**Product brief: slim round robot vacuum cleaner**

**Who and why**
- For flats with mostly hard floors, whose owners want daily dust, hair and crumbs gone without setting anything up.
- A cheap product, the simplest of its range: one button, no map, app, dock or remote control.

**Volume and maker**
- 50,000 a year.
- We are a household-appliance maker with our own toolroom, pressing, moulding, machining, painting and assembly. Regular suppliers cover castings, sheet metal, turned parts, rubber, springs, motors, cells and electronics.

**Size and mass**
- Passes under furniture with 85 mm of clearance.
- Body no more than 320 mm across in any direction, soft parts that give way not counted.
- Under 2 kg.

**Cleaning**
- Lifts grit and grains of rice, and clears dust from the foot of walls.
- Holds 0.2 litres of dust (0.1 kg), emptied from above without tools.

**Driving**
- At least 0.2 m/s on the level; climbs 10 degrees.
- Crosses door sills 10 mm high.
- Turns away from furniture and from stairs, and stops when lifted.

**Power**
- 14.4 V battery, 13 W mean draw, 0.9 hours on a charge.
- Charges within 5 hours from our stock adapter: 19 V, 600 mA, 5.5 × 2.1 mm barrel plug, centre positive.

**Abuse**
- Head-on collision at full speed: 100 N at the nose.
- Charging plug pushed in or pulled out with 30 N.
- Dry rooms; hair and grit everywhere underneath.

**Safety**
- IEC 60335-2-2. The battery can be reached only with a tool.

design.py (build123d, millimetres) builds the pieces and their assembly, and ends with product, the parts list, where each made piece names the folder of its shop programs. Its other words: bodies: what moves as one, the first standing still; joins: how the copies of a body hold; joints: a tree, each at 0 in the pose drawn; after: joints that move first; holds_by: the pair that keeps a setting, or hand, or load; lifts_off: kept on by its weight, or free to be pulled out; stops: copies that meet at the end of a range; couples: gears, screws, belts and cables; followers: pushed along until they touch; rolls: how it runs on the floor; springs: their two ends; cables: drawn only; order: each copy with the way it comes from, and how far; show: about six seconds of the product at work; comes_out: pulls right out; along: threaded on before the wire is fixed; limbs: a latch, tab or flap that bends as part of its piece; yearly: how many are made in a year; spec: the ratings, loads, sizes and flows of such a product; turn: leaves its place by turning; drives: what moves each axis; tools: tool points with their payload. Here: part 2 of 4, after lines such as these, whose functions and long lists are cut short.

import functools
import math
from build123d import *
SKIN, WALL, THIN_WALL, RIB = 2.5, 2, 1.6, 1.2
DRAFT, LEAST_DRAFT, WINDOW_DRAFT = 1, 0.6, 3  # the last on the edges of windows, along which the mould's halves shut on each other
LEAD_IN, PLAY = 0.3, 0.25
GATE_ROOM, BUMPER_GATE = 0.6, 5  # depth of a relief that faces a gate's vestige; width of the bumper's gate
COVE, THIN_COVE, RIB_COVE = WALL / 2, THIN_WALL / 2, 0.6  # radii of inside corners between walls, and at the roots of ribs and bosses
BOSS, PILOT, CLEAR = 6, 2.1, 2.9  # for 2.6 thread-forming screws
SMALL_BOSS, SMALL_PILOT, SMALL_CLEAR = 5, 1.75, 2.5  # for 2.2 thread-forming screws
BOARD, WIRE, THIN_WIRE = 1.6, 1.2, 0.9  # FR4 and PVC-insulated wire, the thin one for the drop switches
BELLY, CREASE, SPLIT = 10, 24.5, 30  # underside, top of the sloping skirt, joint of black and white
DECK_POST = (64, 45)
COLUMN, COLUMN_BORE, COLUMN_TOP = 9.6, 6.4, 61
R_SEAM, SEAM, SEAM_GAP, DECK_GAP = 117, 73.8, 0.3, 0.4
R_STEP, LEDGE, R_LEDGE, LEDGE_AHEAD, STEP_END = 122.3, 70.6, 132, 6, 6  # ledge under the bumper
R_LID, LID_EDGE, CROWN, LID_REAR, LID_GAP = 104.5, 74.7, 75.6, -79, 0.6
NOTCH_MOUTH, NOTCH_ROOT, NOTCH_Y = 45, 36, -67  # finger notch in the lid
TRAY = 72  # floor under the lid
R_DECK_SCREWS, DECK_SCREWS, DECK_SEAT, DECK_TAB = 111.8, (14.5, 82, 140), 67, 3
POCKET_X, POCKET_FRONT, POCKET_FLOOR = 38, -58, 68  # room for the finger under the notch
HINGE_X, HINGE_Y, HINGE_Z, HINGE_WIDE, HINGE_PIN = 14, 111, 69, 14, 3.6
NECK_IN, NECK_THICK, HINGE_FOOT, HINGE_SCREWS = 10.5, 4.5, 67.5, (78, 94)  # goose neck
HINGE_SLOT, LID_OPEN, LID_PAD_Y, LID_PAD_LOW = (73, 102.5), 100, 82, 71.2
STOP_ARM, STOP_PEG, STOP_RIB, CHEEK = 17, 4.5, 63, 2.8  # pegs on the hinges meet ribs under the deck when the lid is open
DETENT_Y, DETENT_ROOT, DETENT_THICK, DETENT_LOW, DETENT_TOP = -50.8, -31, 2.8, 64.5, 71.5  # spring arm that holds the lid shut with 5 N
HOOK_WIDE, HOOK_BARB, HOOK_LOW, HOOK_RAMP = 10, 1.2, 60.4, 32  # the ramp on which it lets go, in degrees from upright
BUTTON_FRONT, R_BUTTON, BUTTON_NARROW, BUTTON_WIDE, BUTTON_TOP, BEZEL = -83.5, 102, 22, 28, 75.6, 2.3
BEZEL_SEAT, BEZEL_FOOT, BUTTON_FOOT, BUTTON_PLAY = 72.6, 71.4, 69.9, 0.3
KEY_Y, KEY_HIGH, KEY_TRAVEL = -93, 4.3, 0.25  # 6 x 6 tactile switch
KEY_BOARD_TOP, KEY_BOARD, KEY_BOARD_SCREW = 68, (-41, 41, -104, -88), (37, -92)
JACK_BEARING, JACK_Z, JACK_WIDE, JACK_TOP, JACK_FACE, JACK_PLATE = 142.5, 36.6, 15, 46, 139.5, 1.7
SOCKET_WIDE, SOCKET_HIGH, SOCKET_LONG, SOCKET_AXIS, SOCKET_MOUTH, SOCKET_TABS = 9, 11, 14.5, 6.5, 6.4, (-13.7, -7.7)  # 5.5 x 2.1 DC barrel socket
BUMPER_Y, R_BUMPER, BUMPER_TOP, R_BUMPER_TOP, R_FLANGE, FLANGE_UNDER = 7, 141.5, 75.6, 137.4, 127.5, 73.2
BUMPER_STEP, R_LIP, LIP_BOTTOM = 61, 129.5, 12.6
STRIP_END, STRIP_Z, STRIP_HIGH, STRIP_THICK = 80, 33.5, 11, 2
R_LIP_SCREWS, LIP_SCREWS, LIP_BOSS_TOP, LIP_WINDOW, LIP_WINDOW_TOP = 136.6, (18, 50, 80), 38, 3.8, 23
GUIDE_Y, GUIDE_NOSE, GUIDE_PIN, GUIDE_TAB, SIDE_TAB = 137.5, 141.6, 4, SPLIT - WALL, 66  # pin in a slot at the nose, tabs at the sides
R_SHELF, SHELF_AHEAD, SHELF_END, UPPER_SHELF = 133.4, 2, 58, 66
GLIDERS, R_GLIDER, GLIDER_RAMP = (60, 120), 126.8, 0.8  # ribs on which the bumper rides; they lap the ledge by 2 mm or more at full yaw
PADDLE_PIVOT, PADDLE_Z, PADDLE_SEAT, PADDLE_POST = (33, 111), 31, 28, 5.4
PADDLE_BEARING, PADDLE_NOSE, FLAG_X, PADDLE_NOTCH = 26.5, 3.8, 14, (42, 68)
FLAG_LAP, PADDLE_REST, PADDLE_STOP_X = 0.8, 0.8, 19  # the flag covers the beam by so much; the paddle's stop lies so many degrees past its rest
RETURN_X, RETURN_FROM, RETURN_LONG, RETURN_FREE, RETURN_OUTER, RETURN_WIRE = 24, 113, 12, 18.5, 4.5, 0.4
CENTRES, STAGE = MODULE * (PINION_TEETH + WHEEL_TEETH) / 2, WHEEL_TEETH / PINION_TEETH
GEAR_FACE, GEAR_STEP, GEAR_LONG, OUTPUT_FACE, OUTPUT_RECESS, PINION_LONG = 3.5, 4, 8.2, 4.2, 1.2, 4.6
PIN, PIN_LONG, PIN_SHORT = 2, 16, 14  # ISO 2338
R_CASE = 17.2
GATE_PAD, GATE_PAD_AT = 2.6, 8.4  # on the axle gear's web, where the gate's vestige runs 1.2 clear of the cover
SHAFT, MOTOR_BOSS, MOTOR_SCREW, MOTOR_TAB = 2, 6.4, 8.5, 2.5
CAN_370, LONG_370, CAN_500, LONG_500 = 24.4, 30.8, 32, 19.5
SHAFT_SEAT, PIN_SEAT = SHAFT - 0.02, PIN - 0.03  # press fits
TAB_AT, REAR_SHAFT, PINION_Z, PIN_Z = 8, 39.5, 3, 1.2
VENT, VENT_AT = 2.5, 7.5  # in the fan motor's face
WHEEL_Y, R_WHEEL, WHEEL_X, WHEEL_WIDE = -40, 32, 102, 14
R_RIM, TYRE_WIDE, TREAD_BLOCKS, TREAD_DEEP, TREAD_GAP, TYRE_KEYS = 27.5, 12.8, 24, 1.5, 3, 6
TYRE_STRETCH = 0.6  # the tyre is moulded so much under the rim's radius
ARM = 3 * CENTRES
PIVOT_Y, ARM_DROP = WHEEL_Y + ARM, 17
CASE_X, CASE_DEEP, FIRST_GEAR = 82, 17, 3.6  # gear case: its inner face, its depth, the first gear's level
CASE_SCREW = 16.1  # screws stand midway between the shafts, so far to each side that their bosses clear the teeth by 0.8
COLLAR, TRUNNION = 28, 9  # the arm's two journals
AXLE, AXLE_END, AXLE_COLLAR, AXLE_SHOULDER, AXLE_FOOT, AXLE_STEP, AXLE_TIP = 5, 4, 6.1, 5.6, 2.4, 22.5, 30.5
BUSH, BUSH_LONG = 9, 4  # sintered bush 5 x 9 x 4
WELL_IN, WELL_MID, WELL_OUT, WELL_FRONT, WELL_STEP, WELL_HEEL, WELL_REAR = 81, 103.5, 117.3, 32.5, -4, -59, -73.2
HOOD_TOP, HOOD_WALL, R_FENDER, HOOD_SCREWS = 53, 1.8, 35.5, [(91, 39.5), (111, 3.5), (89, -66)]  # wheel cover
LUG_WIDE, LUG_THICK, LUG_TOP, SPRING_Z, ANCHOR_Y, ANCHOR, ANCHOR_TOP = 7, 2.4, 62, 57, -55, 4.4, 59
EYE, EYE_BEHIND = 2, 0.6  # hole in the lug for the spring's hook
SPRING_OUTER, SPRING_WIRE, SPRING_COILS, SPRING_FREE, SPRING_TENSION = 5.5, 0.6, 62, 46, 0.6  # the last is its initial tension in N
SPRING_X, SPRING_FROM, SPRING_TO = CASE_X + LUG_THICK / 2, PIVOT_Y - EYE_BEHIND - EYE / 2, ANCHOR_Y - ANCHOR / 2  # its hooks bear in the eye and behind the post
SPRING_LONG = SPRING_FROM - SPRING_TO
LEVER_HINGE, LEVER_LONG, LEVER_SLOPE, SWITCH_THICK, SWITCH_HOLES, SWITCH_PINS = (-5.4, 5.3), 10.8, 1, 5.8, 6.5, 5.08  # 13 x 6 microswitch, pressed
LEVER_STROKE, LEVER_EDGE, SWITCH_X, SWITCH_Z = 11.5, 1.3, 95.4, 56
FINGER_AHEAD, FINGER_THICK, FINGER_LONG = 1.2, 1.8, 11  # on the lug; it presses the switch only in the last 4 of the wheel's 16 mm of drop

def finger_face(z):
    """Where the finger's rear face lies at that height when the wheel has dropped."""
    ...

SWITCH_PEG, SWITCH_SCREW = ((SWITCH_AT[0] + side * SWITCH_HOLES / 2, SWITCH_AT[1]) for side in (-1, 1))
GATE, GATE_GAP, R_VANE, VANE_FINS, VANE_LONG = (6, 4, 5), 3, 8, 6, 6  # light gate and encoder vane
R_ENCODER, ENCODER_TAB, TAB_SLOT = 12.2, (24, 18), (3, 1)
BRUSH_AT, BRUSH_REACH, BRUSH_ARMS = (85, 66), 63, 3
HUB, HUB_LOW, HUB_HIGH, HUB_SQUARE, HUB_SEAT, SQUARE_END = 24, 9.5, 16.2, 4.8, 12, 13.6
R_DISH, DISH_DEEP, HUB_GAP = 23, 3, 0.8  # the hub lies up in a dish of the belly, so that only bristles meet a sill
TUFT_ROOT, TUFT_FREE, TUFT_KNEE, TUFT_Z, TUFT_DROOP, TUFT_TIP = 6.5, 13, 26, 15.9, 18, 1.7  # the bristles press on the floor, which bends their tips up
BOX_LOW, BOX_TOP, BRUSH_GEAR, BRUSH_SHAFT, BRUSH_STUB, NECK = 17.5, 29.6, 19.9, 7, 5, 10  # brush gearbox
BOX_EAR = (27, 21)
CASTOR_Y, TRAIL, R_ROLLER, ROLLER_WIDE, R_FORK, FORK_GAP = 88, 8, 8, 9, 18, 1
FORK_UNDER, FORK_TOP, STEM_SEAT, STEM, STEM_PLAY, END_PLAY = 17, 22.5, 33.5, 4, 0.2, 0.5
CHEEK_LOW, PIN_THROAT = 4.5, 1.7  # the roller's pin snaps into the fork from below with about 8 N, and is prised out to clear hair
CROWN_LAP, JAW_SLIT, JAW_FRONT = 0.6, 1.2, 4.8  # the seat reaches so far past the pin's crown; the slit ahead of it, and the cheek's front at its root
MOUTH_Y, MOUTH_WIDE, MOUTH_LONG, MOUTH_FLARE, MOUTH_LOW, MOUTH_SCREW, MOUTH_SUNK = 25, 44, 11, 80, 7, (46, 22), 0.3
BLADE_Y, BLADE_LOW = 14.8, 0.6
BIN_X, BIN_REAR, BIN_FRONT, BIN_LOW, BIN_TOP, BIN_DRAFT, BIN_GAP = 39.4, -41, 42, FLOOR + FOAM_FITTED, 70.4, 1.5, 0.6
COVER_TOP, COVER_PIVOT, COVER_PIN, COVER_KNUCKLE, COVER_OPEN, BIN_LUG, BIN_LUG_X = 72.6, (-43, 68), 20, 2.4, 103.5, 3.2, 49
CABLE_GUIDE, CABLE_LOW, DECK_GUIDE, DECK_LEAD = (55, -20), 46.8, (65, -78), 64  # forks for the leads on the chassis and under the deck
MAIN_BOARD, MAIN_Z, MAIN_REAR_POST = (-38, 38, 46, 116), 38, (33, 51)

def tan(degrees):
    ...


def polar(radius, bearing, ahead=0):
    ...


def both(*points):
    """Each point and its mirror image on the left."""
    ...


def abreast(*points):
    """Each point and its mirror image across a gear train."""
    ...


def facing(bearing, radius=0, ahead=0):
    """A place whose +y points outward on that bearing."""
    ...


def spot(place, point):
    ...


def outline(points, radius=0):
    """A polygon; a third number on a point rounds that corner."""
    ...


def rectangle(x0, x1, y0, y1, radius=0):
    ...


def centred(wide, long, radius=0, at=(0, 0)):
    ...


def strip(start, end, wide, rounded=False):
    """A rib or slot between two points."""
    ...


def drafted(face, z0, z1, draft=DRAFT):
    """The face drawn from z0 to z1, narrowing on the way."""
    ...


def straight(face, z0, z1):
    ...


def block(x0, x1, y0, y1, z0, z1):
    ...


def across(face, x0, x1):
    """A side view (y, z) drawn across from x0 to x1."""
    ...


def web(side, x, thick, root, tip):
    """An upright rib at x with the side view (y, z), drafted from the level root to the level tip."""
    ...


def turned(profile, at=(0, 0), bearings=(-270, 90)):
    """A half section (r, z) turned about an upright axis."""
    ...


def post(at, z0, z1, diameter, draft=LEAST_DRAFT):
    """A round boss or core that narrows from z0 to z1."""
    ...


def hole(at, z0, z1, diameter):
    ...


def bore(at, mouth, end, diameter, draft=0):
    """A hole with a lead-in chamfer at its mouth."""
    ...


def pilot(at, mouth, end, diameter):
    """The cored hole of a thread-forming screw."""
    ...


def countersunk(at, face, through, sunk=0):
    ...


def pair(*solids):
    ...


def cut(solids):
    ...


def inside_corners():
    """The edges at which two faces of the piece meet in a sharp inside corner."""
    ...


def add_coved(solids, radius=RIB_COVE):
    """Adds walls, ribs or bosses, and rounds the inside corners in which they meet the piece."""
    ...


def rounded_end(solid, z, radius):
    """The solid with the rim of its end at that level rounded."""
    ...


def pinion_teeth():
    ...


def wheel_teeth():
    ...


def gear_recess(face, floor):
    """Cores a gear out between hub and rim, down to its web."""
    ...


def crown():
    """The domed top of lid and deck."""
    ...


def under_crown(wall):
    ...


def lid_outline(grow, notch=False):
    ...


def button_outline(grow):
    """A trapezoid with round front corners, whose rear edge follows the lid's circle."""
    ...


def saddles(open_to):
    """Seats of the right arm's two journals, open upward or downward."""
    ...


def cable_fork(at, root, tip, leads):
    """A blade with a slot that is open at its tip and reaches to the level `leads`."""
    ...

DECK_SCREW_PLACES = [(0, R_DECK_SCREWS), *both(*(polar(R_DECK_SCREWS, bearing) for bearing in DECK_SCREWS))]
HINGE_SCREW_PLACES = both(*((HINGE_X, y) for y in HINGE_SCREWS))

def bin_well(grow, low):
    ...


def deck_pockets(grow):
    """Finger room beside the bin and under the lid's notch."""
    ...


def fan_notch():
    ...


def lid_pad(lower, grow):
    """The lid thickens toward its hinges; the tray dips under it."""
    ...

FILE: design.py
def make_deck():
    bin_front = lambda z: BIN_FRONT + 0.1 - (BIN_TOP - z) * tan(BIN_DRAFT)
    arm_rear = DETENT_Y - DETENT_THICK
    with BuildPart() as deck:
        add(crown() & hole((0, 0), 50, 80, 2 * (R_SEAM - DECK_GAP)))
        cut(under_crown(WALL))
        # The tray under the lid, the bin's well and the finger pockets
        add(straight(lid_outline(LID_GAP + WALL), TRAY - WALL, TRAY + 1.5))
        *grips, notch_pocket = deck_pockets(WALL)
        add_coved([bin_well(THIN_WALL, BIN_LOW + 0.2), *grips], COVE)
        dip = LID_PAD_LOW - WALL - 0.3
        add([turned([(0, dip), (22, dip, 10), (34, TRAY - WALL, 10), (38, TRAY - WALL), (38, TRAY), (0, TRAY)], (0, LID_PAD_Y)) & straight(lid_outline(LID_GAP), 60, 80),
             notch_pocket, straight(button_outline(BEZEL + 2.5), BEZEL_SEAT, TRAY + 1.5)])
        # Ribs from the well to the hinges: they carry the saddles, and stop the open lid. A cross rib is the root of the detent
        side = [(BIN_FRONT + 1, TRAY + 0.8), (BIN_FRONT + 1, STOP_RIB + 3), (HINGE_Y - 25, STOP_RIB), (HINGE_Y - 8, STOP_RIB), (HINGE_Y - 6, DECK_SEAT), (HINGE_Y + 2.85, DECK_SEAT), (HINGE_Y + 2.92, TRAY + 0.8)]
        cheeks = pair(*(web(side, HINGE_X + way * (HINGE_WIDE / 2 + 0.3 + CHEEK / 2), CHEEK, TRAY + 0.8, STOP_RIB - 1) for way in (1, -1)))
        add_coved([cheek & block(-50, 50, 0, HINGE_SLOT[1] - 2, 0, 80) for cheek in cheeks])  # the coves end with the hinges' slots
        add([*cheeks, drafted(rectangle(DETENT_ROOT - DETENT_THICK, DETENT_ROOT, POCKET_FRONT + 1, BIN_REAR - 1), TRAY - 1, DETENT_LOW, LEAST_DRAFT)])
        cut([straight(lid_outline(LID_GAP), TRAY, 80), lid_pad(0.3, 0), bin_well(0, BELLY), *deck_pockets(0), fan_notch(), straight(button_outline(BEZEL + 0.1), 60, 80)])
        # Slots of the hinges, and their saddles, open downward
        cut(pair(straight(rectangle(HINGE_X - HINGE_WIDE / 2 - PLAY, HINGE_X + HINGE_WIDE / 2 + PLAY, *HINGE_SLOT), STOP_RIB, TRAY),
                 across(strip((HINGE_Y, HINGE_Z), (HINGE_Y, 60), HINGE_PIN + PLAY, rounded=True), HINGE_X - HINGE_WIDE / 2 - 3.5, HINGE_X + HINGE_WIDE / 2 + 3.5)))
        # The detent stands free in a window; behind it the window's edge limits its bend
        hook = HOOK_WIDE / 2 + 1.5
        cut(straight(outline([(DETENT_ROOT + 0.1, arm_rear - 2.1), (hook, arm_rear - 2.1), (hook, DETENT_Y + 6.5), (-hook, DETENT_Y + 6.5), (-hook, DETENT_Y + 1.2), (DETENT_ROOT + 0.1, DETENT_Y + 1.2)]), TRAY - WALL, TRAY))
        add(drafted(rectangle(DETENT_ROOT - 1, HOOK_WIDE / 2, arm_rear, DETENT_Y), DETENT_TOP, DETENT_LOW, LEAST_DRAFT))
        # Two ribs hold the bin back against the outlet gasket
        low, high = BIN_LOW + 0.2, BIN_TOP - 3
        add(pair(web([(bin_front(low), low), (bin_front(low) + 1.2, low), (bin_front(high) + 1.2, high), (bin_front(high) + 0.7, high), (bin_front(high - 4), high - 4)], 28, 2.6, low - 1, high + 1)))
        add_coved(cable_fork(DECK_GUIDE, TRAY - 1, DECK_LEAD - 4.4, DECK_LEAD + WIRE))
        # Bosses as (places, root, end, diameter, pilot, floor)
        bosses = [(DECK_SCREW_PLACES, TRAY + 1, DECK_SEAT, SMALL_BOSS, SMALL_PILOT, 72.6), (both(KEY_BOARD_SCREW), TRAY + 1.5, KEY_BOARD_TOP, SMALL_BOSS, SMALL_PILOT, 73.5),
                  (both(DECK_POST), TRAY - 1, COLUMN_TOP, BOSS, PILOT, 70)]
        add_coved([post(at, root, end, wide) for places, root, end, wide, _, _ in bosses for at in places])
        cut([pilot(at, end, floor, size) for places, _, end, _, size, floor in bosses for at in places])
    return deck.part


HOOK_Y, HOOK_NOSE = DETENT_Y + 0.1, DETENT_LOW - (HOOK_BARB - 0.3) / tan(HOOK_RAMP)  # the shut lid's ramp keeps the detent a little bent


def make_lid():
    nose, root = HOOK_Y - HOOK_BARB, LID_EDGE - 1
    with BuildPart() as lid:
        add(crown() & straight(lid_outline(0, notch=True), TRAY, 80))
        fillet([edge for edge in lid.edges() if edge.bounding_box().min.Z > LID_EDGE and LID_REAR < edge.center().Y < NOTCH_Y + 1], 0.6)  # blend round the notch
        cut(under_crown(SKIN) & straight(lid_outline(-3.2, notch=True), TRAY - 1, 80))
        # The round edge is bevelled underneath, so that it lifts clear of the deck
        cut(turned([(R_LID - 2.2, TRAY - 1), (R_LID + 2, TRAY - 1), (R_LID + 2, LID_EDGE + 2.2)]))
        # A ring that holds the bin down on its gasket, and the seats of the hinges
        add([turned([(25, COVER_TOP + 0.05), (25 + RIB, COVER_TOP + 0.05), (25.1 + RIB, CROWN - 1), (24.9, CROWN - 1)]), lid_pad(0, -3)])
        add([post(at, root, HINGE_FOOT, BOSS) for at in HINGE_SCREW_PLACES])
        cut([pilot(at, HINGE_FOOT, 73.5, PILOT) for at in HINGE_SCREW_PLACES])
        # A stiff hook for the detent: it goes in and lets go on ramps, with less force than lifts the robot's tail
        add(web([(nose, root), (nose, TRAY), (HOOK_Y, TRAY), (HOOK_Y, HOOK_NOSE + HOOK_BARB / tan(HOOK_RAMP)), (nose, HOOK_NOSE), (nose, HOOK_NOSE - 0.3), (HOOK_Y + 0.2, HOOK_LOW), (HOOK_Y + 1.5, HOOK_LOW), (HOOK_Y + 1.8, root)],
                0, HOOK_WIDE, root, HOOK_LOW - 1))
        add(pair(web([(HOOK_Y + 1, root), (HOOK_Y + 1, HOOK_LOW + 0.5), (HOOK_Y + 1.8, HOOK_LOW + 0.5), (HOOK_Y + 5.8, root)], HOOK_WIDE / 2 - 1.2, 1.5, root, HOOK_LOW)))
    return lid.part


def make_lid_hinge():
    """A goose neck about its pivot."""
    spoke = 180 + math.degrees(math.asin((HINGE_Z - STOP_RIB + STOP_PEG / 2) / STOP_ARM)) + LID_OPEN
    peg, foot = polar(STOP_ARM, 90 - spoke), HINGE_FOOT - HINGE_Z
    with BuildPart() as hinge:
        with BuildSketch(mode=Mode.PRIVATE) as side:
            Circle(NECK_IN + NECK_THICK)
            Circle(NECK_IN, mode=Mode.SUBTRACT)
            add(outline([(-20, foot), (-5, foot), (0, 0), polar(25, 90 - spoke), (-20, -20)]), mode=Mode.INTERSECT)
            add(strip((0, 0), peg, STOP_PEG + 0.5, rounded=True))
            add(rectangle(HINGE_SCREWS[0] - HINGE_Y - 4, -NECK_IN - 1, foot - NECK_THICK, foot))
        add([drafted(side.face(), 0, way * HINGE_WIDE / 2, LEAST_DRAFT) for way in (1, -1)])
        for at, diameter in (((0, 0), HINGE_PIN), (peg, STOP_PEG)):
            with Locations(at):
                Cylinder(diameter / 2, HINGE_WIDE + 6)
        chamfer(hinge.edges().group_by(Axis.Z)[0] + hinge.edges().group_by(Axis.Z)[-1], LEAD_IN)
        with Locations(*(Pos(y - HINGE_Y, foot - NECK_THICK / 2) * Rot(90, 0, 0) for y in HINGE_SCREWS)):
            Cylinder(CLEAR / 2, NECK_THICK + 1, mode=Mode.SUBTRACT)
    return hinge.part


def make_bezel():
    with BuildPart() as bezel:
        add(straight(button_outline(BEZEL), BEZEL_FOOT, LID_EDGE))
        add(drafted(button_outline(BEZEL), LID_EDGE, BUTTON_TOP - 0.3, 50))
        add(straight(button_outline(BEZEL + 1.6), BEZEL_FOOT, BEZEL_SEAT) & block(-50, 50, -120, BUTTON_FRONT, 60, 80))  # flange
        cut(straight(button_outline(PLAY), 60, 80))
    return bezel.part


def make_button():
    under = BUTTON_TOP - THIN_WALL
    with BuildPart() as button:
        add(drafted(button_outline(0.05), BUTTON_FOOT, BUTTON_TOP, LEAST_DRAFT))
        chamfer(button.faces().sort_by(Axis.Z)[-1].edges(), 0.25)
        add(straight(button_outline(1.5), BUTTON_FOOT, BEZEL_FOOT - BUTTON_PLAY) & block(-50, 50, -120, BUTTON_FRONT - 1, 60, 80))  # flange
        cut(rounded_end(drafted(button_outline(-RIB), BUTTON_FOOT, under), under, RIB_COVE))
        # It rests with its stem on the switch; two feet limit its tilt when it is pressed at one end
        add([post((0, KEY_Y), under, KEY_BOARD_TOP + KEY_HIGH, 2.6), *pair(post((20, KEY_Y), under, KEY_BOARD_TOP + 0.85, 2))])
    return button.part


def make_jack_holder():
    """Its face lies on z = 0 with the jack's axis along z; y is up."""
    low, high, inner = SPLIT - JACK_Z, JACK_TOP - JACK_Z - 0.15, SOCKET_WIDE / 2 + 0.1
    roof = SOCKET_HIGH - SOCKET_AXIS + 0.1
    with BuildPart() as holder:
        add(straight(rectangle(0.1 - JACK_WIDE / 2, JACK_WIDE / 2 - 0.1, low, high), 0, -SKIN - 0.2))
        add(straight(rectangle(-9.5, 9.5, low, high + 1.8, 0.8), -SKIN - 0.2, -4))  # flange behind the shell's wall
        add(drafted(rectangle(-inner - 1.5, inner + 1.5, low + 0.2, roof + 1.5), -4, -6.5))  # sleeve
        cut(drafted(rectangle(-inner - 0.05, inner + 0.05, low - 1, roof + 0.05), -7, -JACK_PLATE, LEAST_DRAFT))
        cut(bore((0, 0), 0, -JACK_PLATE, SOCKET_MOUTH))
    return holder.part


def bumper_section(inset):
    """Outer face, or the same further in, from the joint up over the step."""
    return [(R_BUMPER - inset, SPLIT), (R_BUMPER - inset - 0.35, BUMPER_STEP - inset * 0.4), (R_BUMPER - inset - 2.2, BUMPER_STEP + 2 - inset * 0.4)]


LIP_SCREW_PLACES = both(*(polar(R_LIP_SCREWS, bearing, BUMPER_Y) for bearing in LIP_SCREWS))


def make_bumper():
    section = [*bumper_section(0), (R_BUMPER_TOP, BUMPER_TOP, 1.4), (R_FLANGE, BUMPER_TOP, 0.8), (R_FLANGE, FLANGE_UNDER + 0.4), (R_BUMPER_TOP - 2.2, FLANGE_UNDER, COVE), *bumper_section(SKIN)[::-1]]
    with BuildPart() as bumper:
        add(turned(section, (0, BUMPER_Y), (-90, 90)))
        ends = bumper.edges().group_by(Axis.Y)[0]
        fillet([edge for edge in ends if abs(edge.center().X) > R_BUMPER - 1.5 and edge.center().Z > SPLIT + 1 or abs(edge.center().X) > R_BUMPER_TOP - 0.5 and edge.center().Z > UPPER_SHELF], 0.6)  # blends at its ends
        add(pair(*(facing(b, R_LIP_SCREWS, BUMPER_Y) * drafted(outline([(-2.5, 3.6), (-2.5, -2.5, 2.4), (2.5, -2.5, 2.4), (2.5, 3.6)]), LIP_BOSS_TOP, SPLIT) for b in LIP_SCREWS)))
        cut([pilot(at, SPLIT, LIP_BOSS_TOP, SMALL_PILOT) for at in LIP_SCREW_PLACES])
        # Two shelves, behind the step and above it, stiffen the nose against a pull on the ends
        shelves = ([(R_BUMPER - 1.8, BUMPER_STEP - 1.1), (R_BUMPER - 2.6, BUMPER_STEP + 1.3), (R_FLANGE - 1, BUMPER_STEP + 1.05), (R_FLANGE - 1, BUMPER_STEP - 0.85)],
                   [(R_BUMPER_TOP, UPPER_SHELF - 1), (R_BUMPER_TOP, UPPER_SHELF + 1), (R_FLANGE - 1, UPPER_SHELF + 0.8), (R_FLANGE - 1, UPPER_SHELF - 0.8)])
        add([turned(shelf, (0, BUMPER_Y), (-SHELF_END, SHELF_END)) - hole((0, SHELF_AHEAD), SPLIT, BUMPER_TOP, 2 * R_SHELF) for shelf in shelves])
        fillet(inside_corners().filter_by(lambda edge: edge.length > R_BUMPER), RIB_COVE)
        # Ribs under the flange ride on the shell's ledge; their inner ends are ramps
        for x in GLIDERS:
            near, far = (BUMPER_Y + math.sqrt(r * r - x * x) for r in (R_GLIDER, R_BUMPER_TOP - 0.4))
            root, foot = BUMPER_Y + math.sqrt((R_FLANGE + 0.9) ** 2 - x * x), LEDGE + 0.1
            side = [(near, foot), (far, foot), (far, FLANGE_UNDER + 1), (root, FLANGE_UNDER + 1), (near - GLIDER_RAMP, foot + GLIDER_RAMP + 0.5), (near - GLIDER_RAMP, foot + GLIDER_RAMP - 0.2)]
            plan = [(x - 0.55, near - 1), (x + 0.55, near - 1), (x + 0.85, far), (x - 0.85, far)]
            add(pair(across(outline(side), x - 1, x + 1) & straight(outline(plan), LEDGE, BUMPER_TOP)))
    return bumper.part


def lip_section(inset):
    return [(R_BUMPER - inset, SPLIT), (R_BUMPER - 1 - inset, 25 + inset * 0.2, 10), (R_BUMPER - 4.9 - inset * 0.7, LIP_BOTTOM + inset, 5.5 - inset), (R_LIP, LIP_BOTTOM + inset)]


def nose_stay():
    """From the guide pin forward to the lip."""
    return drafted(rectangle(-0.85, 0.85, GUIDE_Y + 0.3, 150), LIP_BOTTOM, GUIDE_TAB - GATE_ROOM, LEAST_DRAFT)


def guide_pin():
    """The pin, with coves to the walls that stay it."""
    r, foot, span = GUIDE_PIN / 2, LIP_BOTTOM + 0.4, LIP_SCREW_PLACES[0][0] - 3
    with BuildPart() as guide:
        add([turned([(0, foot), (r + 0.16, foot), (r, GUIDE_TAB), (r, SPLIT + 1), (r - 0.5, SPLIT + 1.6), (0, SPLIT + 1.6)], (0, GUIDE_Y)),
             nose_stay(), drafted(centred(2 * span, 1.7, 0, (0, GUIDE_Y)), LIP_BOTTOM, GUIDE_TAB - 0.2, LEAST_DRAFT)])
        fillet(inside_corners().filter_by(lambda edge: edge.length > GUIDE_PIN), RIB_COVE)
    return guide.part


def make_bumper_lip():
    at, ends = (0, BUMPER_Y), (-90, 90)
    within = turned([*lip_section(0.9)[:-1], (100, LIP_BOTTOM + 0.9), (100, 40), (R_BUMPER - 0.9, 40)], at, ends)
    with BuildPart() as lip:
        add(turned([*lip_section(0), *lip_section(1.8)[::-1]], at, ends))
        add_coved([post(place, LIP_BOTTOM, SPLIT, 8) & within for place in LIP_SCREW_PLACES])
        cut([*(post(place, LIP_BOTTOM - 1, SPLIT - WALL, 5) for place in LIP_SCREW_PLACES), *(hole(place, SPLIT - WALL, SPLIT, SMALL_CLEAR) for place in LIP_SCREW_PLACES)])
        # Where the screws' wells run out through the curl, they are opened square, which leaves no feather edge
        cut(pair(*(facing(b, R_LIP_SCREWS, BUMPER_Y) * drafted(rectangle(-LIP_WINDOW / 2, LIP_WINDOW / 2, 0, 6), LIP_BOTTOM - 1, LIP_WINDOW_TOP, LEAST_DRAFT) for b in LIP_SCREWS)))
        # Guide pin, tied to the nearest bosses by two walls, and ribs that run under the chassis's tabs
        add_coved([facing(b, 0, BUMPER_Y) * drafted(rectangle(-0.85, 0.85, R_LIP + 1.7, R_BUMPER), LIP_BOTTOM, GUIDE_TAB - 0.2, LEAST_DRAFT) & within for b in (SIDE_TAB + 2, -SIDE_TAB - 2)])
        add_coved(nose_stay() & within)
        add(guide_pin() & within)
        cut(drafted(centred(BUMPER_GATE + 1, 8, 0, (0, BUMPER_Y + R_BUMPER)), SPLIT, SPLIT - GATE_ROOM, WINDOW_DRAFT))  # room for the vestige of the bumper's gate
    return lip.part


R_STRIP = R_BUMPER - 0.1


def make_bumper_strip():
    with BuildPart() as rubber:
        add(turned([(R_STRIP, STRIP_Z), (R_STRIP + STRIP_THICK, STRIP_Z), (R_STRIP + STRIP_THICK, STRIP_Z + STRIP_HIGH), (R_STRIP, STRIP_Z + STRIP_HIGH)], (0, BUMPER_Y), (-STRIP_END, STRIP_END)))
    return rubber.part


def tyre_keys(grow):
    return [Rot(0, 0, k * 360 / TYRE_KEYS) * drafted(rectangle(R_RIM - 1, R_RIM + 1 + grow, -0.9 - grow, 0.9 + grow), TYRE_WIDE, 0, LEAST_DRAFT) for k in range(TYRE_KEYS)]

def make_wheel():
    """A dished disc, open toward the gear case; z points outward from the tyre's inner face."""
    disc, hub = WHEEL_WIDE - WALL, CASE_X + AXLE_STEP - WHEEL_X
    with BuildPart() as wheel:
        with BuildSketch(Plane.XZ):
            add(outline([(0, hub), (3.9, hub), (4, disc), (R_RIM - WALL, disc, COVE), (R_RIM - WALL + 0.15, 0), (R_RIM - 0.5, 0), (R_RIM - 0.13, 0.5), (R_RIM, TYRE_WIDE),
                         (R_WHEEL - TREAD_DEEP, TYRE_WIDE), (R_WHEEL - TREAD_DEEP, WHEEL_WIDE, 0.6), (0, WHEEL_WIDE)]))
        revolve(axis=Axis.Z)
        add([*tyre_keys(0), *(Rot(0, 0, (k + 0.5) * 360 / TYRE_KEYS) * drafted(rectangle(3, R_RIM - 1, -0.6, 0.6), disc, disc - 5) for k in range(TYRE_KEYS))])  # keys and spokes
        cut(bore((0, 0), hub, hub + AXLE_TIP - AXLE_STEP + 0.2, AXLE_END - 0.06))
    return wheel.part


def make_tyre():
    with BuildPart() as tyre:
        with BuildSketch(Plane.XZ):
            add(outline([(R_RIM - TYRE_STRETCH - 0.14, 0), (R_WHEEL, 0, 0.8), (R_WHEEL, TYRE_WIDE, 0.8), (R_RIM - TYRE_STRETCH, TYRE_WIDE)]))
        revolve(axis=Axis.Z)
        cut(tyre_keys(0.05))
        for row in (0, 1):  # two staggered rows of blocks
            with BuildSketch(Plane.XY.offset(row * TYRE_WIDE / 2)):
                with PolarLocations(R_WHEEL, TREAD_BLOCKS, start_angle=(row + 0.5) * 180 / TREAD_BLOCKS):
                    Rectangle(2 * TREAD_DEEP, TREAD_GAP)
            extrude(amount=TYRE_WIDE / 2, mode=Mode.SUBTRACT)
    return tyre.part


def make_brush_hub():
    """A shallow cone, above and below; the tufts are rooted in three ribs between its boss and its rim."""
    r, boss = HUB / 2, 5
    body = [(2.8, HUB_LOW), (boss + 1, HUB_LOW), (r - 0.1, HUB_LOW + 0.7, 0.6), (r, TUFT_Z - r * tan(TUFT_DROOP)), (r - 0.1, HUB_HIGH - 1.8), (boss, HUB_HIGH), (CLEAR / 2, HUB_HIGH), (CLEAR / 2, HUB_SEAT), (2.7, HUB_SEAT)]
    hollow = turned([(boss + 0.1, HUB_LOW + 2), (r - 2, HUB_LOW + 2.4), (r - 1.8, HUB_HIGH + 1), (boss - 0.1, HUB_HIGH + 1)])
    ribs = [Rot(0, 0, k * 360 / BRUSH_ARMS) * drafted(rectangle(0, HUB, -3.3, 3.3), HUB_LOW, HUB_HIGH + 2) for k in range(BRUSH_ARMS)]
    with BuildPart() as hub:
        with BuildSketch(Plane.XZ):
            add(outline(body))
        revolve(axis=Axis.Z)
        socket, sunk = centred(HUB_SQUARE + 0.15, HUB_SQUARE + 0.15), SQUARE_END - GATE_ROOM
        cut([hollow - ribs, straight(socket, SQUARE_END, HUB_HIGH)])
        # The corners of the socket's floor are sunk: one of them takes the vestige of the gear's gate
        cut([straight(socket, sunk, SQUARE_END) & Rot(0, 0, angle) * straight(centred(2 * HUB_SQUARE, 1.4), sunk, SQUARE_END) for angle in (45, -45)])
        cut([place * block(TUFT_ROOT, TUFT_FREE + 1, -2, 2, -0.8, 0.8) for place in TUFT_PLACES])
    return hub.part


TUFT_PLACES = [Rot(0, 0, k * 360 / BRUSH_ARMS) * Pos(0, 0, TUFT_Z) * Rot(0, TUFT_DROOP, 0) for k in range(BRUSH_ARMS)]
TUFT_LONG, _, TUFT_BENT = spot(TUFT_PLACES[0].inverse(), (BRUSH_REACH - 0.5, 0, TUFT_TIP))


def make_tuft():
    """Nylon bristles, fused at the root, fanning out and bent up by the floor; drawn as ten strands"""
    with BuildPart() as tuft:
        add(block(TUFT_ROOT, TUFT_FREE + 1, -2, 2, -0.8, 0.8))
        for across_at in range(-2, 3):
            for layer in (-1, 1):
                ends = [Plane.YZ.offset(x) * centred(wide, high, 0, (across_at * pitch, layer * lift + bent))
                        for x, wide, high, pitch, lift, bent in ((TUFT_FREE + 1, 0.7, 0.7, 0.8, 0.4, 0), (TUFT_KNEE, 0.9, 0.8, 1.1, 0.5, 0), (TUFT_LONG, 1.8, 1.4, 2.4, 1, TUFT_BENT))]
                loft(ends, ruled=True)
    return tuft.part


# ---------------------------------------------------------------- Motors and gears
def can_motor(diameter, long, vents=()):
    """A brushed can motor: front face on z = 0, two M2 holes 17 apart, solder tabs behind."""
    r, boss = diameter / 2, MOTOR_BOSS / 2
    with BuildPart() as motor:
        add(turned([(0, -long - 1.2), (boss, -long - 1.2), (boss, -long), (r - 0.5, -long), (r - 0.5, 2.5 - long), (r, 2.5 - long), (r, 0, 0.9), (boss, 0), (boss, 1.6), (0, 1.6)]))
        add([straight(centred(2.4, 0.4, 0, at), -long, -long - MOTOR_TAB) for at in abreast((0, TAB_AT))])
        cut([hole((0, 0), 2, -long - 2, SHAFT + 0.04), *(hole(at, 0, -6, 2) for at in abreast((0, MOTOR_SCREW))), *(hole(at, 0, -2, VENT) for at in vents)])
    return motor.part


def rod(diameter, z0, z1):
    with BuildPart() as pin:
        add(hole((0, 0), z0, z1, diameter))
        chamfer(pin.edges().filter_by(GeomType.CIRCLE), 0.2)
    return pin.part


def motor_seat(at, face, inner):
    """The pilot of a motor's boss and its two screw holes."""
    return [bore(at, face, inner, MOTOR_BOSS + 0.1), *(hole((at[0] + x, at[1] + y), face, inner, 2.2) for x, y in abreast((0, MOTOR_SCREW)))]


def make_pinion():
    with BuildPart() as pinion:
        extrude(pinion_teeth(), PINION_LONG)
        cut(bore((0, 0), 0, PINION_LONG, SHAFT_SEAT))
    return pinion.part


def make_compound_gear():
    with BuildPart() as gear:
        extrude(wheel_teeth(), GEAR_FACE)
        extrude(Pos(0, 0, GEAR_FACE) * pinion_teeth(), GEAR_LONG - GEAR_FACE)
        cut([gear_recess(0, 0.9), gear_recess(GEAR_FACE, GEAR_FACE - 0.9), bore((0, 0), 0, GEAR_LONG, PIN + 0.2)])
    return gear.part


def make_axle_gear():
    with BuildPart() as gear:
        extrude(wheel_teeth(), OUTPUT_FACE)
        cut([gear_recess(0, OUTPUT_RECESS), gear_recess(OUTPUT_FACE, OUTPUT_FACE - OUTPUT_RECESS), bore((0, 0), OUTPUT_FACE, 0, AXLE - 0.1)])
        add(post((GATE_PAD_AT, 0), OUTPUT_FACE - OUTPUT_RECESS, OUTPUT_FACE, GATE_PAD, 10))
    return gear.part


def case_outline(length, grow):
    return strip((0, 0), (length, 0), 2 * (R_CASE + grow), rounded=True)


def gear_tub(length, screws, low, floor, top):
    """The open half of a gear case, with screw bosses in its wall that are cored from outside."""
    room = rounded_end(drafted(case_outline(length, -THIN_WALL), top, floor, LEAST_DRAFT), floor, THIN_COVE)
    with BuildPart() as tub:
        add([drafted(case_outline(length, 0), top, low, LEAST_DRAFT), *(post(at, top, low, SMALL_BOSS + 0.2) for at in screws)])
        cut(room - [post(at, floor, top, SMALL_BOSS + 0.3 + 2 * (top - floor) * tan(LEAST_DRAFT)) for at in screws])
        cut([*(pilot(at, top, top - 5.5, SMALL_PILOT) for at in screws), *(post(at, low, top - 7, 2.4) for at in screws)])
    return tub.part


def case_lips(length, face, end):
    """Two arcs on a cover that centre it in the round ends of its case."""
    r = R_CASE - THIN_WALL - 0.1
    section = [(r - RIB, face), (r, face), (r, (face + end) / 2), (r - LEAD_IN, end), (r - RIB, end)]
    return [turned(section, (0, 0), (190, 350)), turned(section, (length, 0), (10, 170))]


# ---------------------------------------------------------------- Wheel arms: x runs from the motor to the axle, z outward
ARM_PLACES = [Plane((side * CASE_X, PIVOT_Y, R_WHEEL), x_dir=(0, -1, 0), z_dir=(side, 0, 0)).location for side in (1, -1)]
CASE_SCREWS = abreast((CENTRES / 2, CASE_SCREW), (ARM - CENTRES / 2, CASE_SCREW))
GEAR_SEATS = [(CENTRES, FIRST_GEAR, PIN_Z), (2 * CENTRES, FIRST_GEAR + GEAR_STEP, PIN_Z + 0.6)]  # place, level of the gear, level of its pin
AXLE_GEAR_Z, OUTER_BUSH = FIRST_GEAR + 2 * GEAR_STEP, CASE_DEEP - 1


def make_left_gear_case():
    eye, top = SPRING_Z - R_WHEEL, LUG_TOP - R_WHEEL
    with BuildPart() as case:
        add(gear_tub(ARM, CASE_SCREWS, 0, WALL, CASE_DEEP))
        # The collar round the motor is the arm's inner journal; the lug takes the spring, and its finger works the drop switch.
        add(turned([(CAN_370 / 2 + 0.1, 0), (16, 0), (16, -0.6), (COLLAR / 2, -0.6), (COLLAR / 2 - 0.06, -5.7), (COLLAR / 2 - 0.4, -6), (CAN_370 / 2 + 0.5, -6), (CAN_370 / 2 + 0.18, -5.7)]))
        add(straight(outline([(-LUG_WIDE / 2, R_CASE - 1), (LUG_WIDE / 2, R_CASE - 1), (LUG_WIDE / 2, top, 1.5), (-LUG_WIDE / 2, top)]), 0, LUG_THICK))
        add(drafted(rectangle(-FINGER_AHEAD - FINGER_THICK, -FINGER_AHEAD + 0.05, R_CASE - 1, top), LUG_THICK, FINGER_LONG, LEAST_DRAFT))
        add(drafted(rectangle(-LUG_WIDE / 2 + 0.4, LUG_WIDE / 2 - 0.4, R_CASE - 1.3, R_CASE + 0.25), LUG_THICK, CASE_DEEP, LEAST_DRAFT))
        add([*(post((x, 0), 1, level - 0.1, 5.4) for x, level, _ in GEAR_SEATS), post((ARM, 0), 1, WALL + BUSH_LONG, BUSH + 3.6)])
        cut([*motor_seat((0, 0), 0, WALL), hole((EYE_BEHIND, eye), 0, LUG_THICK, EYE), bore((ARM, 0), WALL + BUSH_LONG, WALL, BUSH + 0.02, LEAST_DRAFT),
             *(bore((x, 0), level - 0.1, foot, PIN_SEAT) for x, level, foot in GEAR_SEATS)])
    return case.part


def make_right_gear_case():
    with BuildPart() as case:
        add(make_left_gear_case())
        mirror(about=Plane.XZ, mode=Mode.REPLACE)
    return case.part


def make_gear_cover():
    top, shoulder, bush_end = CASE_DEEP + WALL, WELL_MID - CASE_X - 0.4, OUTER_BUSH + BUSH_LONG
    with BuildPart() as cover:
        add([straight(case_outline(ARM, 0), CASE_DEEP, top), *(hole(at, CASE_DEEP, top, SMALL_BOSS + 0.2) for at in CASE_SCREWS), *case_lips(ARM, CASE_DEEP, CASE_DEEP - 0.9)])
        # The trunnion is the arm's outer journal.
        add(turned([(0, top), (7, top), (7, shoulder), (TRUNNION / 2, shoulder), (TRUNNION / 2, shoulder + 2.6), (TRUNNION / 2 - LEAD_IN, shoulder + 2.9), (0, shoulder + 2.9)]))
        add([*(post((x, 0), CASE_DEEP + 1, level + GEAR_LONG + 0.1, 5.2) for x, level, _ in GEAR_SEATS),
             post((ARM, 0), top, bush_end + RIB, BUSH + 3.6), hole((ARM, 0), CASE_DEEP, OUTER_BUSH, BUSH + 3.6)])
        cut([turned([(0, CASE_DEEP), (5.2, CASE_DEEP), (5, shoulder - 1.8), (2.8, shoulder - 1.8), (2.7, shoulder + 1.2), (0, shoulder + 1.2)]),
             bore((ARM, 0), OUTER_BUSH, bush_end, BUSH + 0.02, LEAST_DRAFT), hole((ARM, 0), bush_end, bush_end + RIB, AXLE + 0.8),
             *(bore((x, 0), level + GEAR_LONG + 0.1, foot + PIN_LONG + 0.15, PIN + 0.06) for x, level, foot in GEAR_SEATS), *(hole(at, CASE_DEEP, top, SMALL_CLEAR) for at in CASE_SCREWS)])
    return cover.part


def axle_profile():
    r, end, collar = (AXLE - 0.03) / 2, AXLE_END / 2, WALL + BUSH_LONG + 0.1
    return [(0, AXLE_FOOT), (r - LEAD_IN, AXLE_FOOT), (r, AXLE_FOOT + LEAD_IN), (r, collar), (AXLE_COLLAR / 2, collar), (AXLE_COLLAR / 2, collar + 0.6),
            (AXLE_SHOULDER / 2, collar + 1), (AXLE_SHOULDER / 2, AXLE_GEAR_Z), (r, AXLE_GEAR_Z),
            (r, AXLE_STEP - 0.5), (end, AXLE_STEP), (end, AXLE_TIP - LEAD_IN), (end - LEAD_IN, AXLE_TIP), (0, AXLE_TIP)]


def make_axle():
    """Knurled under its gear, which is pressed up to the shoulder, and in the wheel. Its collar keeps the inner bush in its seat, its gear the outer one."""
    with BuildPart() as axle:
        with BuildSketch(Plane.XZ):
            add(outline(axle_profile()))
        revolve(axis=Axis.Z)
    return axle.part


def make_bush():
    with BuildPart() as bush:
        add(hole((0, 0), 0, BUSH_LONG, BUSH) - hole((0, 0), 0, BUSH_LONG, AXLE))
        chamfer(bush.edges().filter_by(GeomType.CIRCLE), LEAD_IN)
    return bush.part


def make_encoder_board():
    """Soldered to the motor's tabs; its tongue points forward and carries the socket."""
    with BuildPart() as board:
        with BuildSketch():
            Circle(R_ENCODER)
            add(rectangle(-ENCODER_TAB[0], 0, -ENCODER_TAB[1] / 2, ENCODER_TAB[1] / 2, 1.5))
            fillet([v for v in vertices() if abs(math.hypot(v.X, v.Y) - R_ENCODER) < 0.01 and v.X < 0 and abs(v.Y) > 1], 2)
            Circle(MOTOR_BOSS / 2 + 0.3, mode=Mode.SUBTRACT)
            with Locations(*abreast((0, TAB_AT))):
                SlotOverall(*TAB_SLOT, mode=Mode.SUBTRACT)
        extrude(amount=BOARD)
    return board.part


def make_light_gate():
    wide, long, high = GATE
    with BuildPart() as gate:
        add(straight(centred(wide, long), 0, high))
        cut(straight(centred(GATE_GAP, long), 1.5, high))
    return gate.part


def make_vane(seat=SHAFT_SEAT):
    """A finned cap on the motor's rear shaft; z points toward the motor."""
    with BuildPart() as vane:
        add([hole((0, 0), 0, RIB, 2 * R_VANE + RIB), post((0, 0), RIB, VANE_LONG - 1, 5)])
        fin = [(R_VANE - RIB / 2, RIB), (R_VANE + RIB / 2, RIB), (R_VANE + RIB / 2 - 0.1, VANE_LONG - 1.5), (R_VANE - RIB / 2 + 0.1, VANE_LONG - 1.5)]
        pitch = 360 / VANE_FINS
        add([turned(fin, bearings=(k * pitch, (k + 0.5) * pitch)) & Rot(0, 0, -(k + 0.25) * pitch) * drafted(rectangle(-1.9, 1.9, 5, 11), 0, VANE_LONG, 2) for k in range(VANE_FINS)])
        cut(bore((0, 0), VANE_LONG - 1, 0, seat))
    return vane.part


def hood_body(inset):
    """The wheel cover as a solid: a flat roof over the arm and a fender over the wheel."""
    grow = WALL + 0.2 if not inset else 0
    fender = across(Pos(WHEEL_Y, R_WHEEL) * Face(Wire.make_circle(R_FENDER - inset)), WHEEL_X - 10, WELL_OUT + 10)
    over_wheel = drafted(rectangle(WHEEL_X - 1.5 - grow, WELL_OUT + grow, WELL_REAR - 5, WELL_STEP + 5), SPLIT, 80, LEAST_DRAFT)
    over_arm = drafted(outline([(WELL_IN - grow, WELL_FRONT + grow, 1 + grow), (WELL_MID + grow, WELL_FRONT + grow, 4 + grow), (WELL_MID + grow, WELL_HEEL - grow), (WELL_IN - grow, WELL_HEEL - grow, 1 + grow)]),
                       SPLIT, HOOD_TOP - inset, LEAST_DRAFT)
    foot = drafted(rectangle(WHEEL_X - 1.5 - grow, WELL_OUT + grow, WHEEL_Y - R_FENDER + inset - 0.03, WHEEL_Y + R_FENDER - inset + 0.03), SPLIT, R_WHEEL + 1.5, LEAST_DRAFT)
    arch = fender & over_wheel
    if inset:
        over_arm, arch = rounded_end(over_arm, HOOD_TOP - inset, HOOD_WALL / 2), arch.fillet(HOOD_WALL / 2, arch.edges().filter_by(GeomType.ELLIPSE))
    return over_arm + arch + foot


def hood_corner():
    """The fender is open here; the shell's wall closes it."""
    return drafted(rectangle(WELL_OUT - 5, WELL_OUT + 9, WELL_REAR - 9, WELL_REAR + 8.1), 70, SPLIT - 1, WINDOW_DRAFT)


def make_right_wheel_cover():
    roof, drop = HOOD_TOP - HOOD_WALL, math.radians(ARM_DROP)
    down_stop = PIVOT_Y - LUG_WIDE / 2 / math.cos(drop) - (HOOD_TOP - R_WHEEL) * math.tan(drop) - 0.02
    with BuildPart() as hood:
        add(hood_body(0))
        fillet(inside_corners().filter_by(lambda edge: edge.length > WHEEL_WIDE / 4 and edge.bounding_box().max.Z > SPLIT + 10), HOOD_WALL / 2)
        add([straight(strip(at, (at[0] + dx, at[1] + dy), 7, rounded=True), SPLIT, SPLIT + WALL) for at, (dx, dy) in zip(HOOD_SCREWS, [(0, -5), (0, -6.6), (0, 5)])])
        add(straight(rectangle(WELL_MID, WELL_OUT + WALL, WELL_STEP - 1, WELL_STEP + 1), SPLIT, SPLIT + WALL))  # the fender's foot lies on the well's front wall
        cut([hood_body(HOOD_WALL), *saddles(-1), *(hole(at, SPLIT, SPLIT + WALL, CLEAR) for at in HOOD_SCREWS)])
        cut(hood_corner())
        # The pad is the arm's upper stop, the slot's rear end its lower stop.
        add(drafted(centred(5, 2.4, 0, (CASE_X + CASE_DEEP - 3.5, WHEEL_Y)), roof + 0.5, R_WHEEL + R_CASE))
        front = PIVOT_Y + LUG_WIDE / 2 + 0.6
        cut([block(CASE_X - 0.4, CASE_X + LUG_THICK + 0.6, down_stop, front, roof - 1, HOOD_TOP), block(CASE_X, CASE_X + FINGER_LONG + 0.6, finger_face(HOOD_TOP) - 0.6, front, roof - 1, HOOD_TOP)])
        add([post((SPRING_X, ANCHOR_Y), HOOD_TOP, ANCHOR_TOP, ANCHOR + 0.08), post(SWITCH_PEG, HOOD_TOP, SWITCH_Z, 3), post(SWITCH_PEG, SWITCH_Z, SWITCH_Z + 3, 1.9, 2), post(SWITCH_SCREW, HOOD_TOP, SWITCH_Z, 4)])
        cut([pilot((SPRING_X, ANCHOR_Y), ANCHOR_TOP, roof + RIB, SMALL_PILOT), pilot(SWITCH_SCREW, SWITCH_Z, roof, 1.35)])
    return hood.part


def make_left_wheel_cover():
    with BuildPart() as hood:
        add(make_right_wheel_cover())
        mirror(about=Plane.YZ, mode=Mode.REPLACE)
    return hood.part


def coil(outer, wire, long):
    """The room that a spring takes; its turns and hooks are not drawn"""
    with BuildPart() as spring:
        with BuildSketch():
            Circle(outer / 2)
            Circle(outer / 2 - wire, mode=Mode.SUBTRACT)
        extrude(amount=long)
    return spring.part


def make_wheel_spring():
    return coil(SPRING_OUTER, SPRING_WIRE, SPRING_LONG)


def make_switch_case():
    """Subminiature microswitch 13 x 6 with its three terminals."""
    with BuildPart() as case:
        add(straight(rectangle(-6.4, 6.4, -1.5, 5), 0, SWITCH_THICK))
        chamfer(case.edges().filter_by(Axis.Z), 0.4)
        add([*(block(x - 0.25, x + 0.25, -5, -1.5, 2.3, 3.5) for x in (-SWITCH_PINS, 0, SWITCH_PINS)), *(hole(LEVER_HINGE, z, z + LEVER_EDGE - 0.1, 2.2) for z in (0, SWITCH_THICK - LEVER_EDGE + 0.1))])
        cut([*(hole(at, 0, SWITCH_THICK, 2) for at in both((SWITCH_HOLES / 2, 0))), hole(LEVER_HINGE, 0, SWITCH_THICK, 1.3), block(-2.75, -0.25, 2.2, 5, 2.05, 3.75)])
    return case.part


def make_switch_lever():
    span = (LEVER_EDGE, SWITCH_THICK - LEVER_EDGE)
    with BuildPart() as lever:
        add([hole(LEVER_HINGE, 0, SWITCH_THICK, 1.2), Pos(*LEVER_HINGE) * Rot(0, 0, LEVER_SLOPE + LEVER_STROKE) * block(0, LEVER_LONG, -0.15, 0.15, *span)])
        with Locations(Pos(-1.5, 5, SWITCH_THICK / 2) * Rot(90, 0, 0)):
            Cylinder(0.8, 2.3)  # plunger
    return lever.part


# ---------------------------------------------------------------- Brush drives: x runs from the brush to the motor
BOX_LONG, BOX_SCREWS, MOTOR_PLATE = 2 * CENTRES, abreast((CENTRES / 2, CASE_SCREW)), BOX_TOP + WALL
BOX_PIN = MOTOR_PLATE - PIN_Z - PIN_SHORT  # foot of the gear's pin; its boss clears the dish in the belly


def box_ears(z0, z1):
    x, y = BOX_EAR
    return [straight(outline([(x - 3.5, side * (R_CASE - 1)), (x + 3.5, side * (R_CASE - 1)), (x + 3.5, side * (y + 3.5), 3.2), (x - 3.5, side * (y + 3.5), 3.2)]), z0, z1) for side in (1, -1)]


def make_brush_case():
    floor, gear_foot, ring = BOX_LOW + 1.8, MOTOR_PLATE - FIRST_GEAR - GEAR_LONG - 0.1, HUB / 2 + HUB_GAP - 0.1
    with BuildPart() as case:
        add([gear_tub(BOX_LONG, BOX_SCREWS, BOX_LOW, floor, BOX_TOP), *box_ears(BOX_TOP - WALL, BOX_TOP)])
        add([post((CENTRES, 0), BOX_LOW + 1, BOX_PIN - RIB, 5.2), hole((CENTRES, 0), floor, gear_foot, 5.4),
             hole((0, 0), HUB_HIGH + 0.3, BRUSH_GEAR - 0.1, NECK)])
        # A ring centres the case in the chassis, and keeps hair from the shaft.
        add(turned([(ring - RIB, BOX_LOW + 1), (ring - RIB, BOX_LOW - 1.8), (ring - LEAD_IN, BOX_LOW - 1.8), (ring, BOX_LOW - 1.5), (ring, BOX_LOW + 1)]))
        cut([bore((0, 0), BRUSH_GEAR - 0.1, HUB_HIGH, BRUSH_SHAFT + PLAY + 0.04, LEAST_DRAFT), bore((CENTRES, 0), gear_foot, BOX_PIN, PIN_SEAT),
             *(hole(at, BOX_TOP - WALL, BOX_TOP, CLEAR) for at in abreast(BOX_EAR))])
    return case.part


def make_brush_cover():
    gear_top = MOTOR_PLATE - FIRST_GEAR + 0.1
    with BuildPart() as cover:
        add([straight(case_outline(BOX_LONG, 0), BOX_TOP, MOTOR_PLATE), *box_ears(BOX_TOP, MOTOR_PLATE), *(hole(at, BOX_TOP, MOTOR_PLATE, SMALL_BOSS + 0.2) for at in BOX_SCREWS),
             *case_lips(BOX_LONG, BOX_TOP, BOX_TOP - 0.9), hole((CENTRES, 0), BOX_TOP, gear_top, 5.2)])
        cut([*motor_seat((BOX_LONG, 0), MOTOR_PLATE, BOX_TOP), bore((0, 0), BOX_TOP, MOTOR_PLATE, BRUSH_STUB + 0.2), bore((CENTRES, 0), gear_top, BOX_PIN + PIN_SHORT + 0.15, PIN + 0.06),
             *(hole(at, BOX_TOP, MOTOR_PLATE, SMALL_CLEAR) for at in BOX_SCREWS), *(hole(at, BOX_TOP, MOTOR_PLATE, CLEAR) for at in abreast(BOX_EAR))])
    return cover.part


def make_brush_gear():
    """Output gear and shaft in one. Its square end drives the brush; the screw only keeps the brush on, and locks in the thread that it forms."""
    top, end = BRUSH_GEAR + GEAR_FACE, SQUARE_END  # lifted by all its end play, it stays 0.7 under the compound gear's wheel
    with BuildPart() as gear:
        extrude(Pos(0, 0, BRUSH_GEAR) * wheel_teeth(), GEAR_FACE)
        add([post((0, 0), BRUSH_GEAR, HUB_HIGH + 0.1, BRUSH_SHAFT), drafted(centred(HUB_SQUARE, HUB_SQUARE, 0.6), HUB_HIGH + 0.1, end, LEAST_DRAFT),
             turned([(0, top), (BRUSH_STUB / 2 + 0.06, top), (BRUSH_STUB / 2 - 0.02, MOTOR_PLATE - LEAD_IN), (BRUSH_STUB / 2 - LEAD_IN, MOTOR_PLATE), (0, MOTOR_PLATE)])])
        cut([gear_recess(BRUSH_GEAR, BRUSH_GEAR + 0.9), gear_recess(top, top - 0.9), post((0, 0), MOTOR_PLATE, end + 8.6, 2.8), pilot((0, 0), end, end + 7.2, PILOT)])
    return gear.part


# ---------------------------------------------------------------- Castor
def jaw_slits():
    """Open through the cap, they make the front jaw of each cheek a spring."""
    rear = CROWN_LAP - TRAIL
    return pair(drafted(rectangle(ROLLER_WIDE / 2 - 0.4, PIN_SHORT / 2 + RIB + 0.7, rear, rear + JAW_SLIT, 0.4), R_ROLLER, FORK_TOP, -WINDOW_DRAFT))


def make_castor_fork():
    """A cap with two cheeks; the swivel's axis is z. A narrow ring on top takes the weight; ring and stem are greased, so that it swivels lightly."""
    top, rim, inner, outer = FORK_UNDER + WALL, BELLY + 1, ROLLER_WIDE / 2 + 0.15, PIN_SHORT / 2 + 0.1 + RIB
    cheek = outline([(-TRAIL - 5.6, top - 1), (-TRAIL - 5.4, rim + 0.5), (-TRAIL - 3.2, CHEEK_LOW, 1), (3.2 - TRAIL, CHEEK_LOW, 1), (JAW_FRONT - TRAIL, top - 1)])
    throat = outline([(-TRAIL + side * half, z) for side in (1, -1) for half, z in ((PIN_THROAT / 2, R_ROLLER), (PIN_THROAT / 2, R_ROLLER - 1), (PIN / 2 + 0.4, CHEEK_LOW))[::side]])
    with BuildPart() as fork:
        add(hole((0, 0), FORK_UNDER, top - 0.8, 2 * R_FORK - THIN_WALL))
        add_coved(pair(across(cheek, 4, 9) & drafted(rectangle(inner, outer + 0.1, -15, 15), top - 1, 0, LEAST_DRAFT)))
        add(turned([(0, FORK_UNDER), (R_FORK - 1.8, FORK_UNDER, COVE), (R_FORK - THIN_WALL, rim), (R_FORK, rim), (R_FORK - 0.2, top, COVE + THIN_WALL), (4, top, COVE), (3.9, FORK_TOP - 0.5), (3, FORK_TOP - 0.5), (3, FORK_TOP), (0, FORK_TOP)]))
        # The stiff rear jaw reaches over the pin, and takes the weight and the knocks; the front one only keeps the pin from falling out.
        cut([*jaw_slits(), across(outline([(-TRAIL - 0.5, CHEEK_LOW), (0.85 - TRAIL, CHEEK_LOW), (0.8 - TRAIL, R_ROLLER + 0.75), (-TRAIL - 0.45, R_ROLLER + 0.75)]), -9, 9)])
        cut([bore((0, 0), FORK_UNDER, FORK_TOP, STEM - 0.08), *(across(seat, RIB - outer, outer - RIB) for seat in (throat, Pos(-TRAIL, R_ROLLER) * Face(Wire.make_circle(PIN / 2))))])
    return fork.part


def make_roller():
    hub, rim, half = 2.8, R_ROLLER - 2.2, ROLLER_WIDE / 2
    side = [(PIN / 2 + 0.1, half), (hub, half), (hub + 0.1, 1), (rim - 0.1, 1), (rim, half), (R_ROLLER - 0.3, half, 1.2)]
    with BuildPart() as roller:
        with BuildSketch(Plane.XZ):
            add(outline([*side, (R_ROLLER, 0), *((r, -z, *corner) for r, z, *corner in side[::-1])]))
        revolve(axis=Axis.Z)
    return roller.part


CLIP_GROOVE, CLIP_THICK, CLIP_Z = 3.2, 0.6, STEM_SEAT + END_PLAY  # DIN 6799


def stem_profile():
    r, head, tip = STEM / 2, FORK_UNDER - 1.2, CLIP_Z + 2.1
    return [(0, head), (3, head), (3.25, head + 0.25), (3.25, FORK_UNDER), (r, FORK_UNDER), (r, tip - LEAD_IN), (r - LEAD_IN, tip), (0, tip)]


def make_castor_stem():
    """Knurled under its head, grooved for an E-clip."""
    with BuildPart() as stem:
        with BuildSketch(Plane.XZ):
            add(outline(stem_profile()))
            add(rectangle(CLIP_GROOVE / 2, STEM, CLIP_Z, CLIP_Z + CLIP_THICK + 0.05), mode=Mode.SUBTRACT)
        revolve(axis=Axis.Z)
    return stem.part


def make_clip():
    with BuildPart() as clip:
        with BuildSketch():
            Circle(3.5)
            Circle(CLIP_GROOVE / 2, mode=Mode.SUBTRACT)
            add(rectangle(0, 4, -1.35, 1.35), mode=Mode.SUBTRACT)
        extrude(amount=CLIP_THICK)
    return clip.part


# ---------------------------------------------------------------- Bumper paddles
def make_right_paddle():
    """Its nose lies in the bumper; its tail carries the spring and the flag for the light gate."""
    nose = Vector(polar(R_BUMPER - SKIN - PADDLE_NOSE - 0.02, PADDLE_BEARING, BUMPER_Y)) - Vector(PADDLE_PIVOT)
    flag, seat, half = FLAG_X - PADDLE_PIVOT[0], RETURN_X - PADDLE_PIVOT[0], RETURN_FROM - PADDLE_PIVOT[1]
    low, high = PADDLE_Z - 1.5, PADDLE_Z + 1.5
    with BuildPart() as paddle:
        add([straight(strip((0, 0), nose, 3.4), low, high), hole(tuple(nose)[:2], low, high, 2 * PADDLE_NOSE), straight(rectangle(flag - 1.2, 0, -half, half, 0.5), low, high),
             turned([(0, PADDLE_SEAT + 0.1), (4.3, PADDLE_SEAT + 0.1), (4.4, PADDLE_Z), (4.2, MAIN_Z - 0.3), (0, MAIN_Z - 0.3)]),
             drafted(rectangle(flag - 0.65, flag + 0.65, -FLAG_LAP, half - 0.2), high, MAIN_Z - 2, LEAST_DRAFT), straight(outline([(seat - 1.6, half - 1), (seat + 1.6, half - 1), (seat + 0.7, half + 2.4), (seat - 0.7, half + 2.4)]), PADDLE_Z - 0.6, PADDLE_Z + 0.6)])
        cut([bore((0, 0), PADDLE_SEAT + 0.1, MAIN_Z, PADDLE_POST + PLAY, LEAST_DRAFT), hole(tuple(nose)[:2], low, high, 2 * PADDLE_NOSE - 3.6)])
    return paddle.part


def make_left_paddle():
    with BuildPart() as paddle:
        add(make_right_paddle())
        mirror(about=Plane.YZ, mode=Mode.REPLACE)
    return paddle.part


def make_return_spring():
    return coil(RETURN_OUTER, RETURN_WIRE, RETURN_LONG)


# ---------------------------------------------------------------- Air path: mouth, bin, filter and fan
BIN_BACK = Pos(0, BIN_REAR, BIN_TOP) * Rot(BIN_DRAFT, 0, 0) * Pos(0, 0, -BIN_TOP)  # the bin's rear wall leans by its draft
BIN_FLOOR, LIP_THICK, LIP_FLANGE = BIN_LOW + THIN_WALL, 1.2, 3.4


def bin_rear(z):
    return BIN_REAR + (BIN_TOP - z) * tan(BIN_DRAFT)


def make_mouth():
    with BuildPart() as mouth:
        plan = rectangle(-MOUTH_SCREW[0] - 7, MOUTH_SCREW[0] + 7, BLADE_Y - 7, MOUTH_Y + 13, 6)
        add([straight(plan, BELLY, BELLY - 1), drafted(plan, BELLY - 1, MOUTH_LOW, 45)])
        loft([Pos(0, 0, z) * centred(wide, long, 3, (0, MOUTH_Y)) for z, wide, long in ((MOUTH_LOW, MOUTH_FLARE, MOUTH_LONG + 5), (BELLY - RIB, MOUTH_WIDE, MOUTH_LONG), (BELLY, MOUTH_WIDE, MOUTH_LONG))],
             ruled=True, mode=Mode.SUBTRACT)
        front = BLADE_Y + LIP_THICK / 2 + 0.1
        cut([block(-MOUTH_FLARE / 2 - 0.2, MOUTH_FLARE / 2 + 0.2, front - LIP_THICK - 0.2, front, MOUTH_LOW, BELLY),
             block(-MOUTH_FLARE / 2 - 0.2, MOUTH_FLARE / 2 + 0.2, front - LIP_FLANGE - 0.2, front, BELLY - LIP_THICK + 0.15, BELLY), *(countersunk(at, MOUTH_LOW, 3, MOUTH_SUNK) for at in both(MOUTH_SCREW))])
    return mouth.part
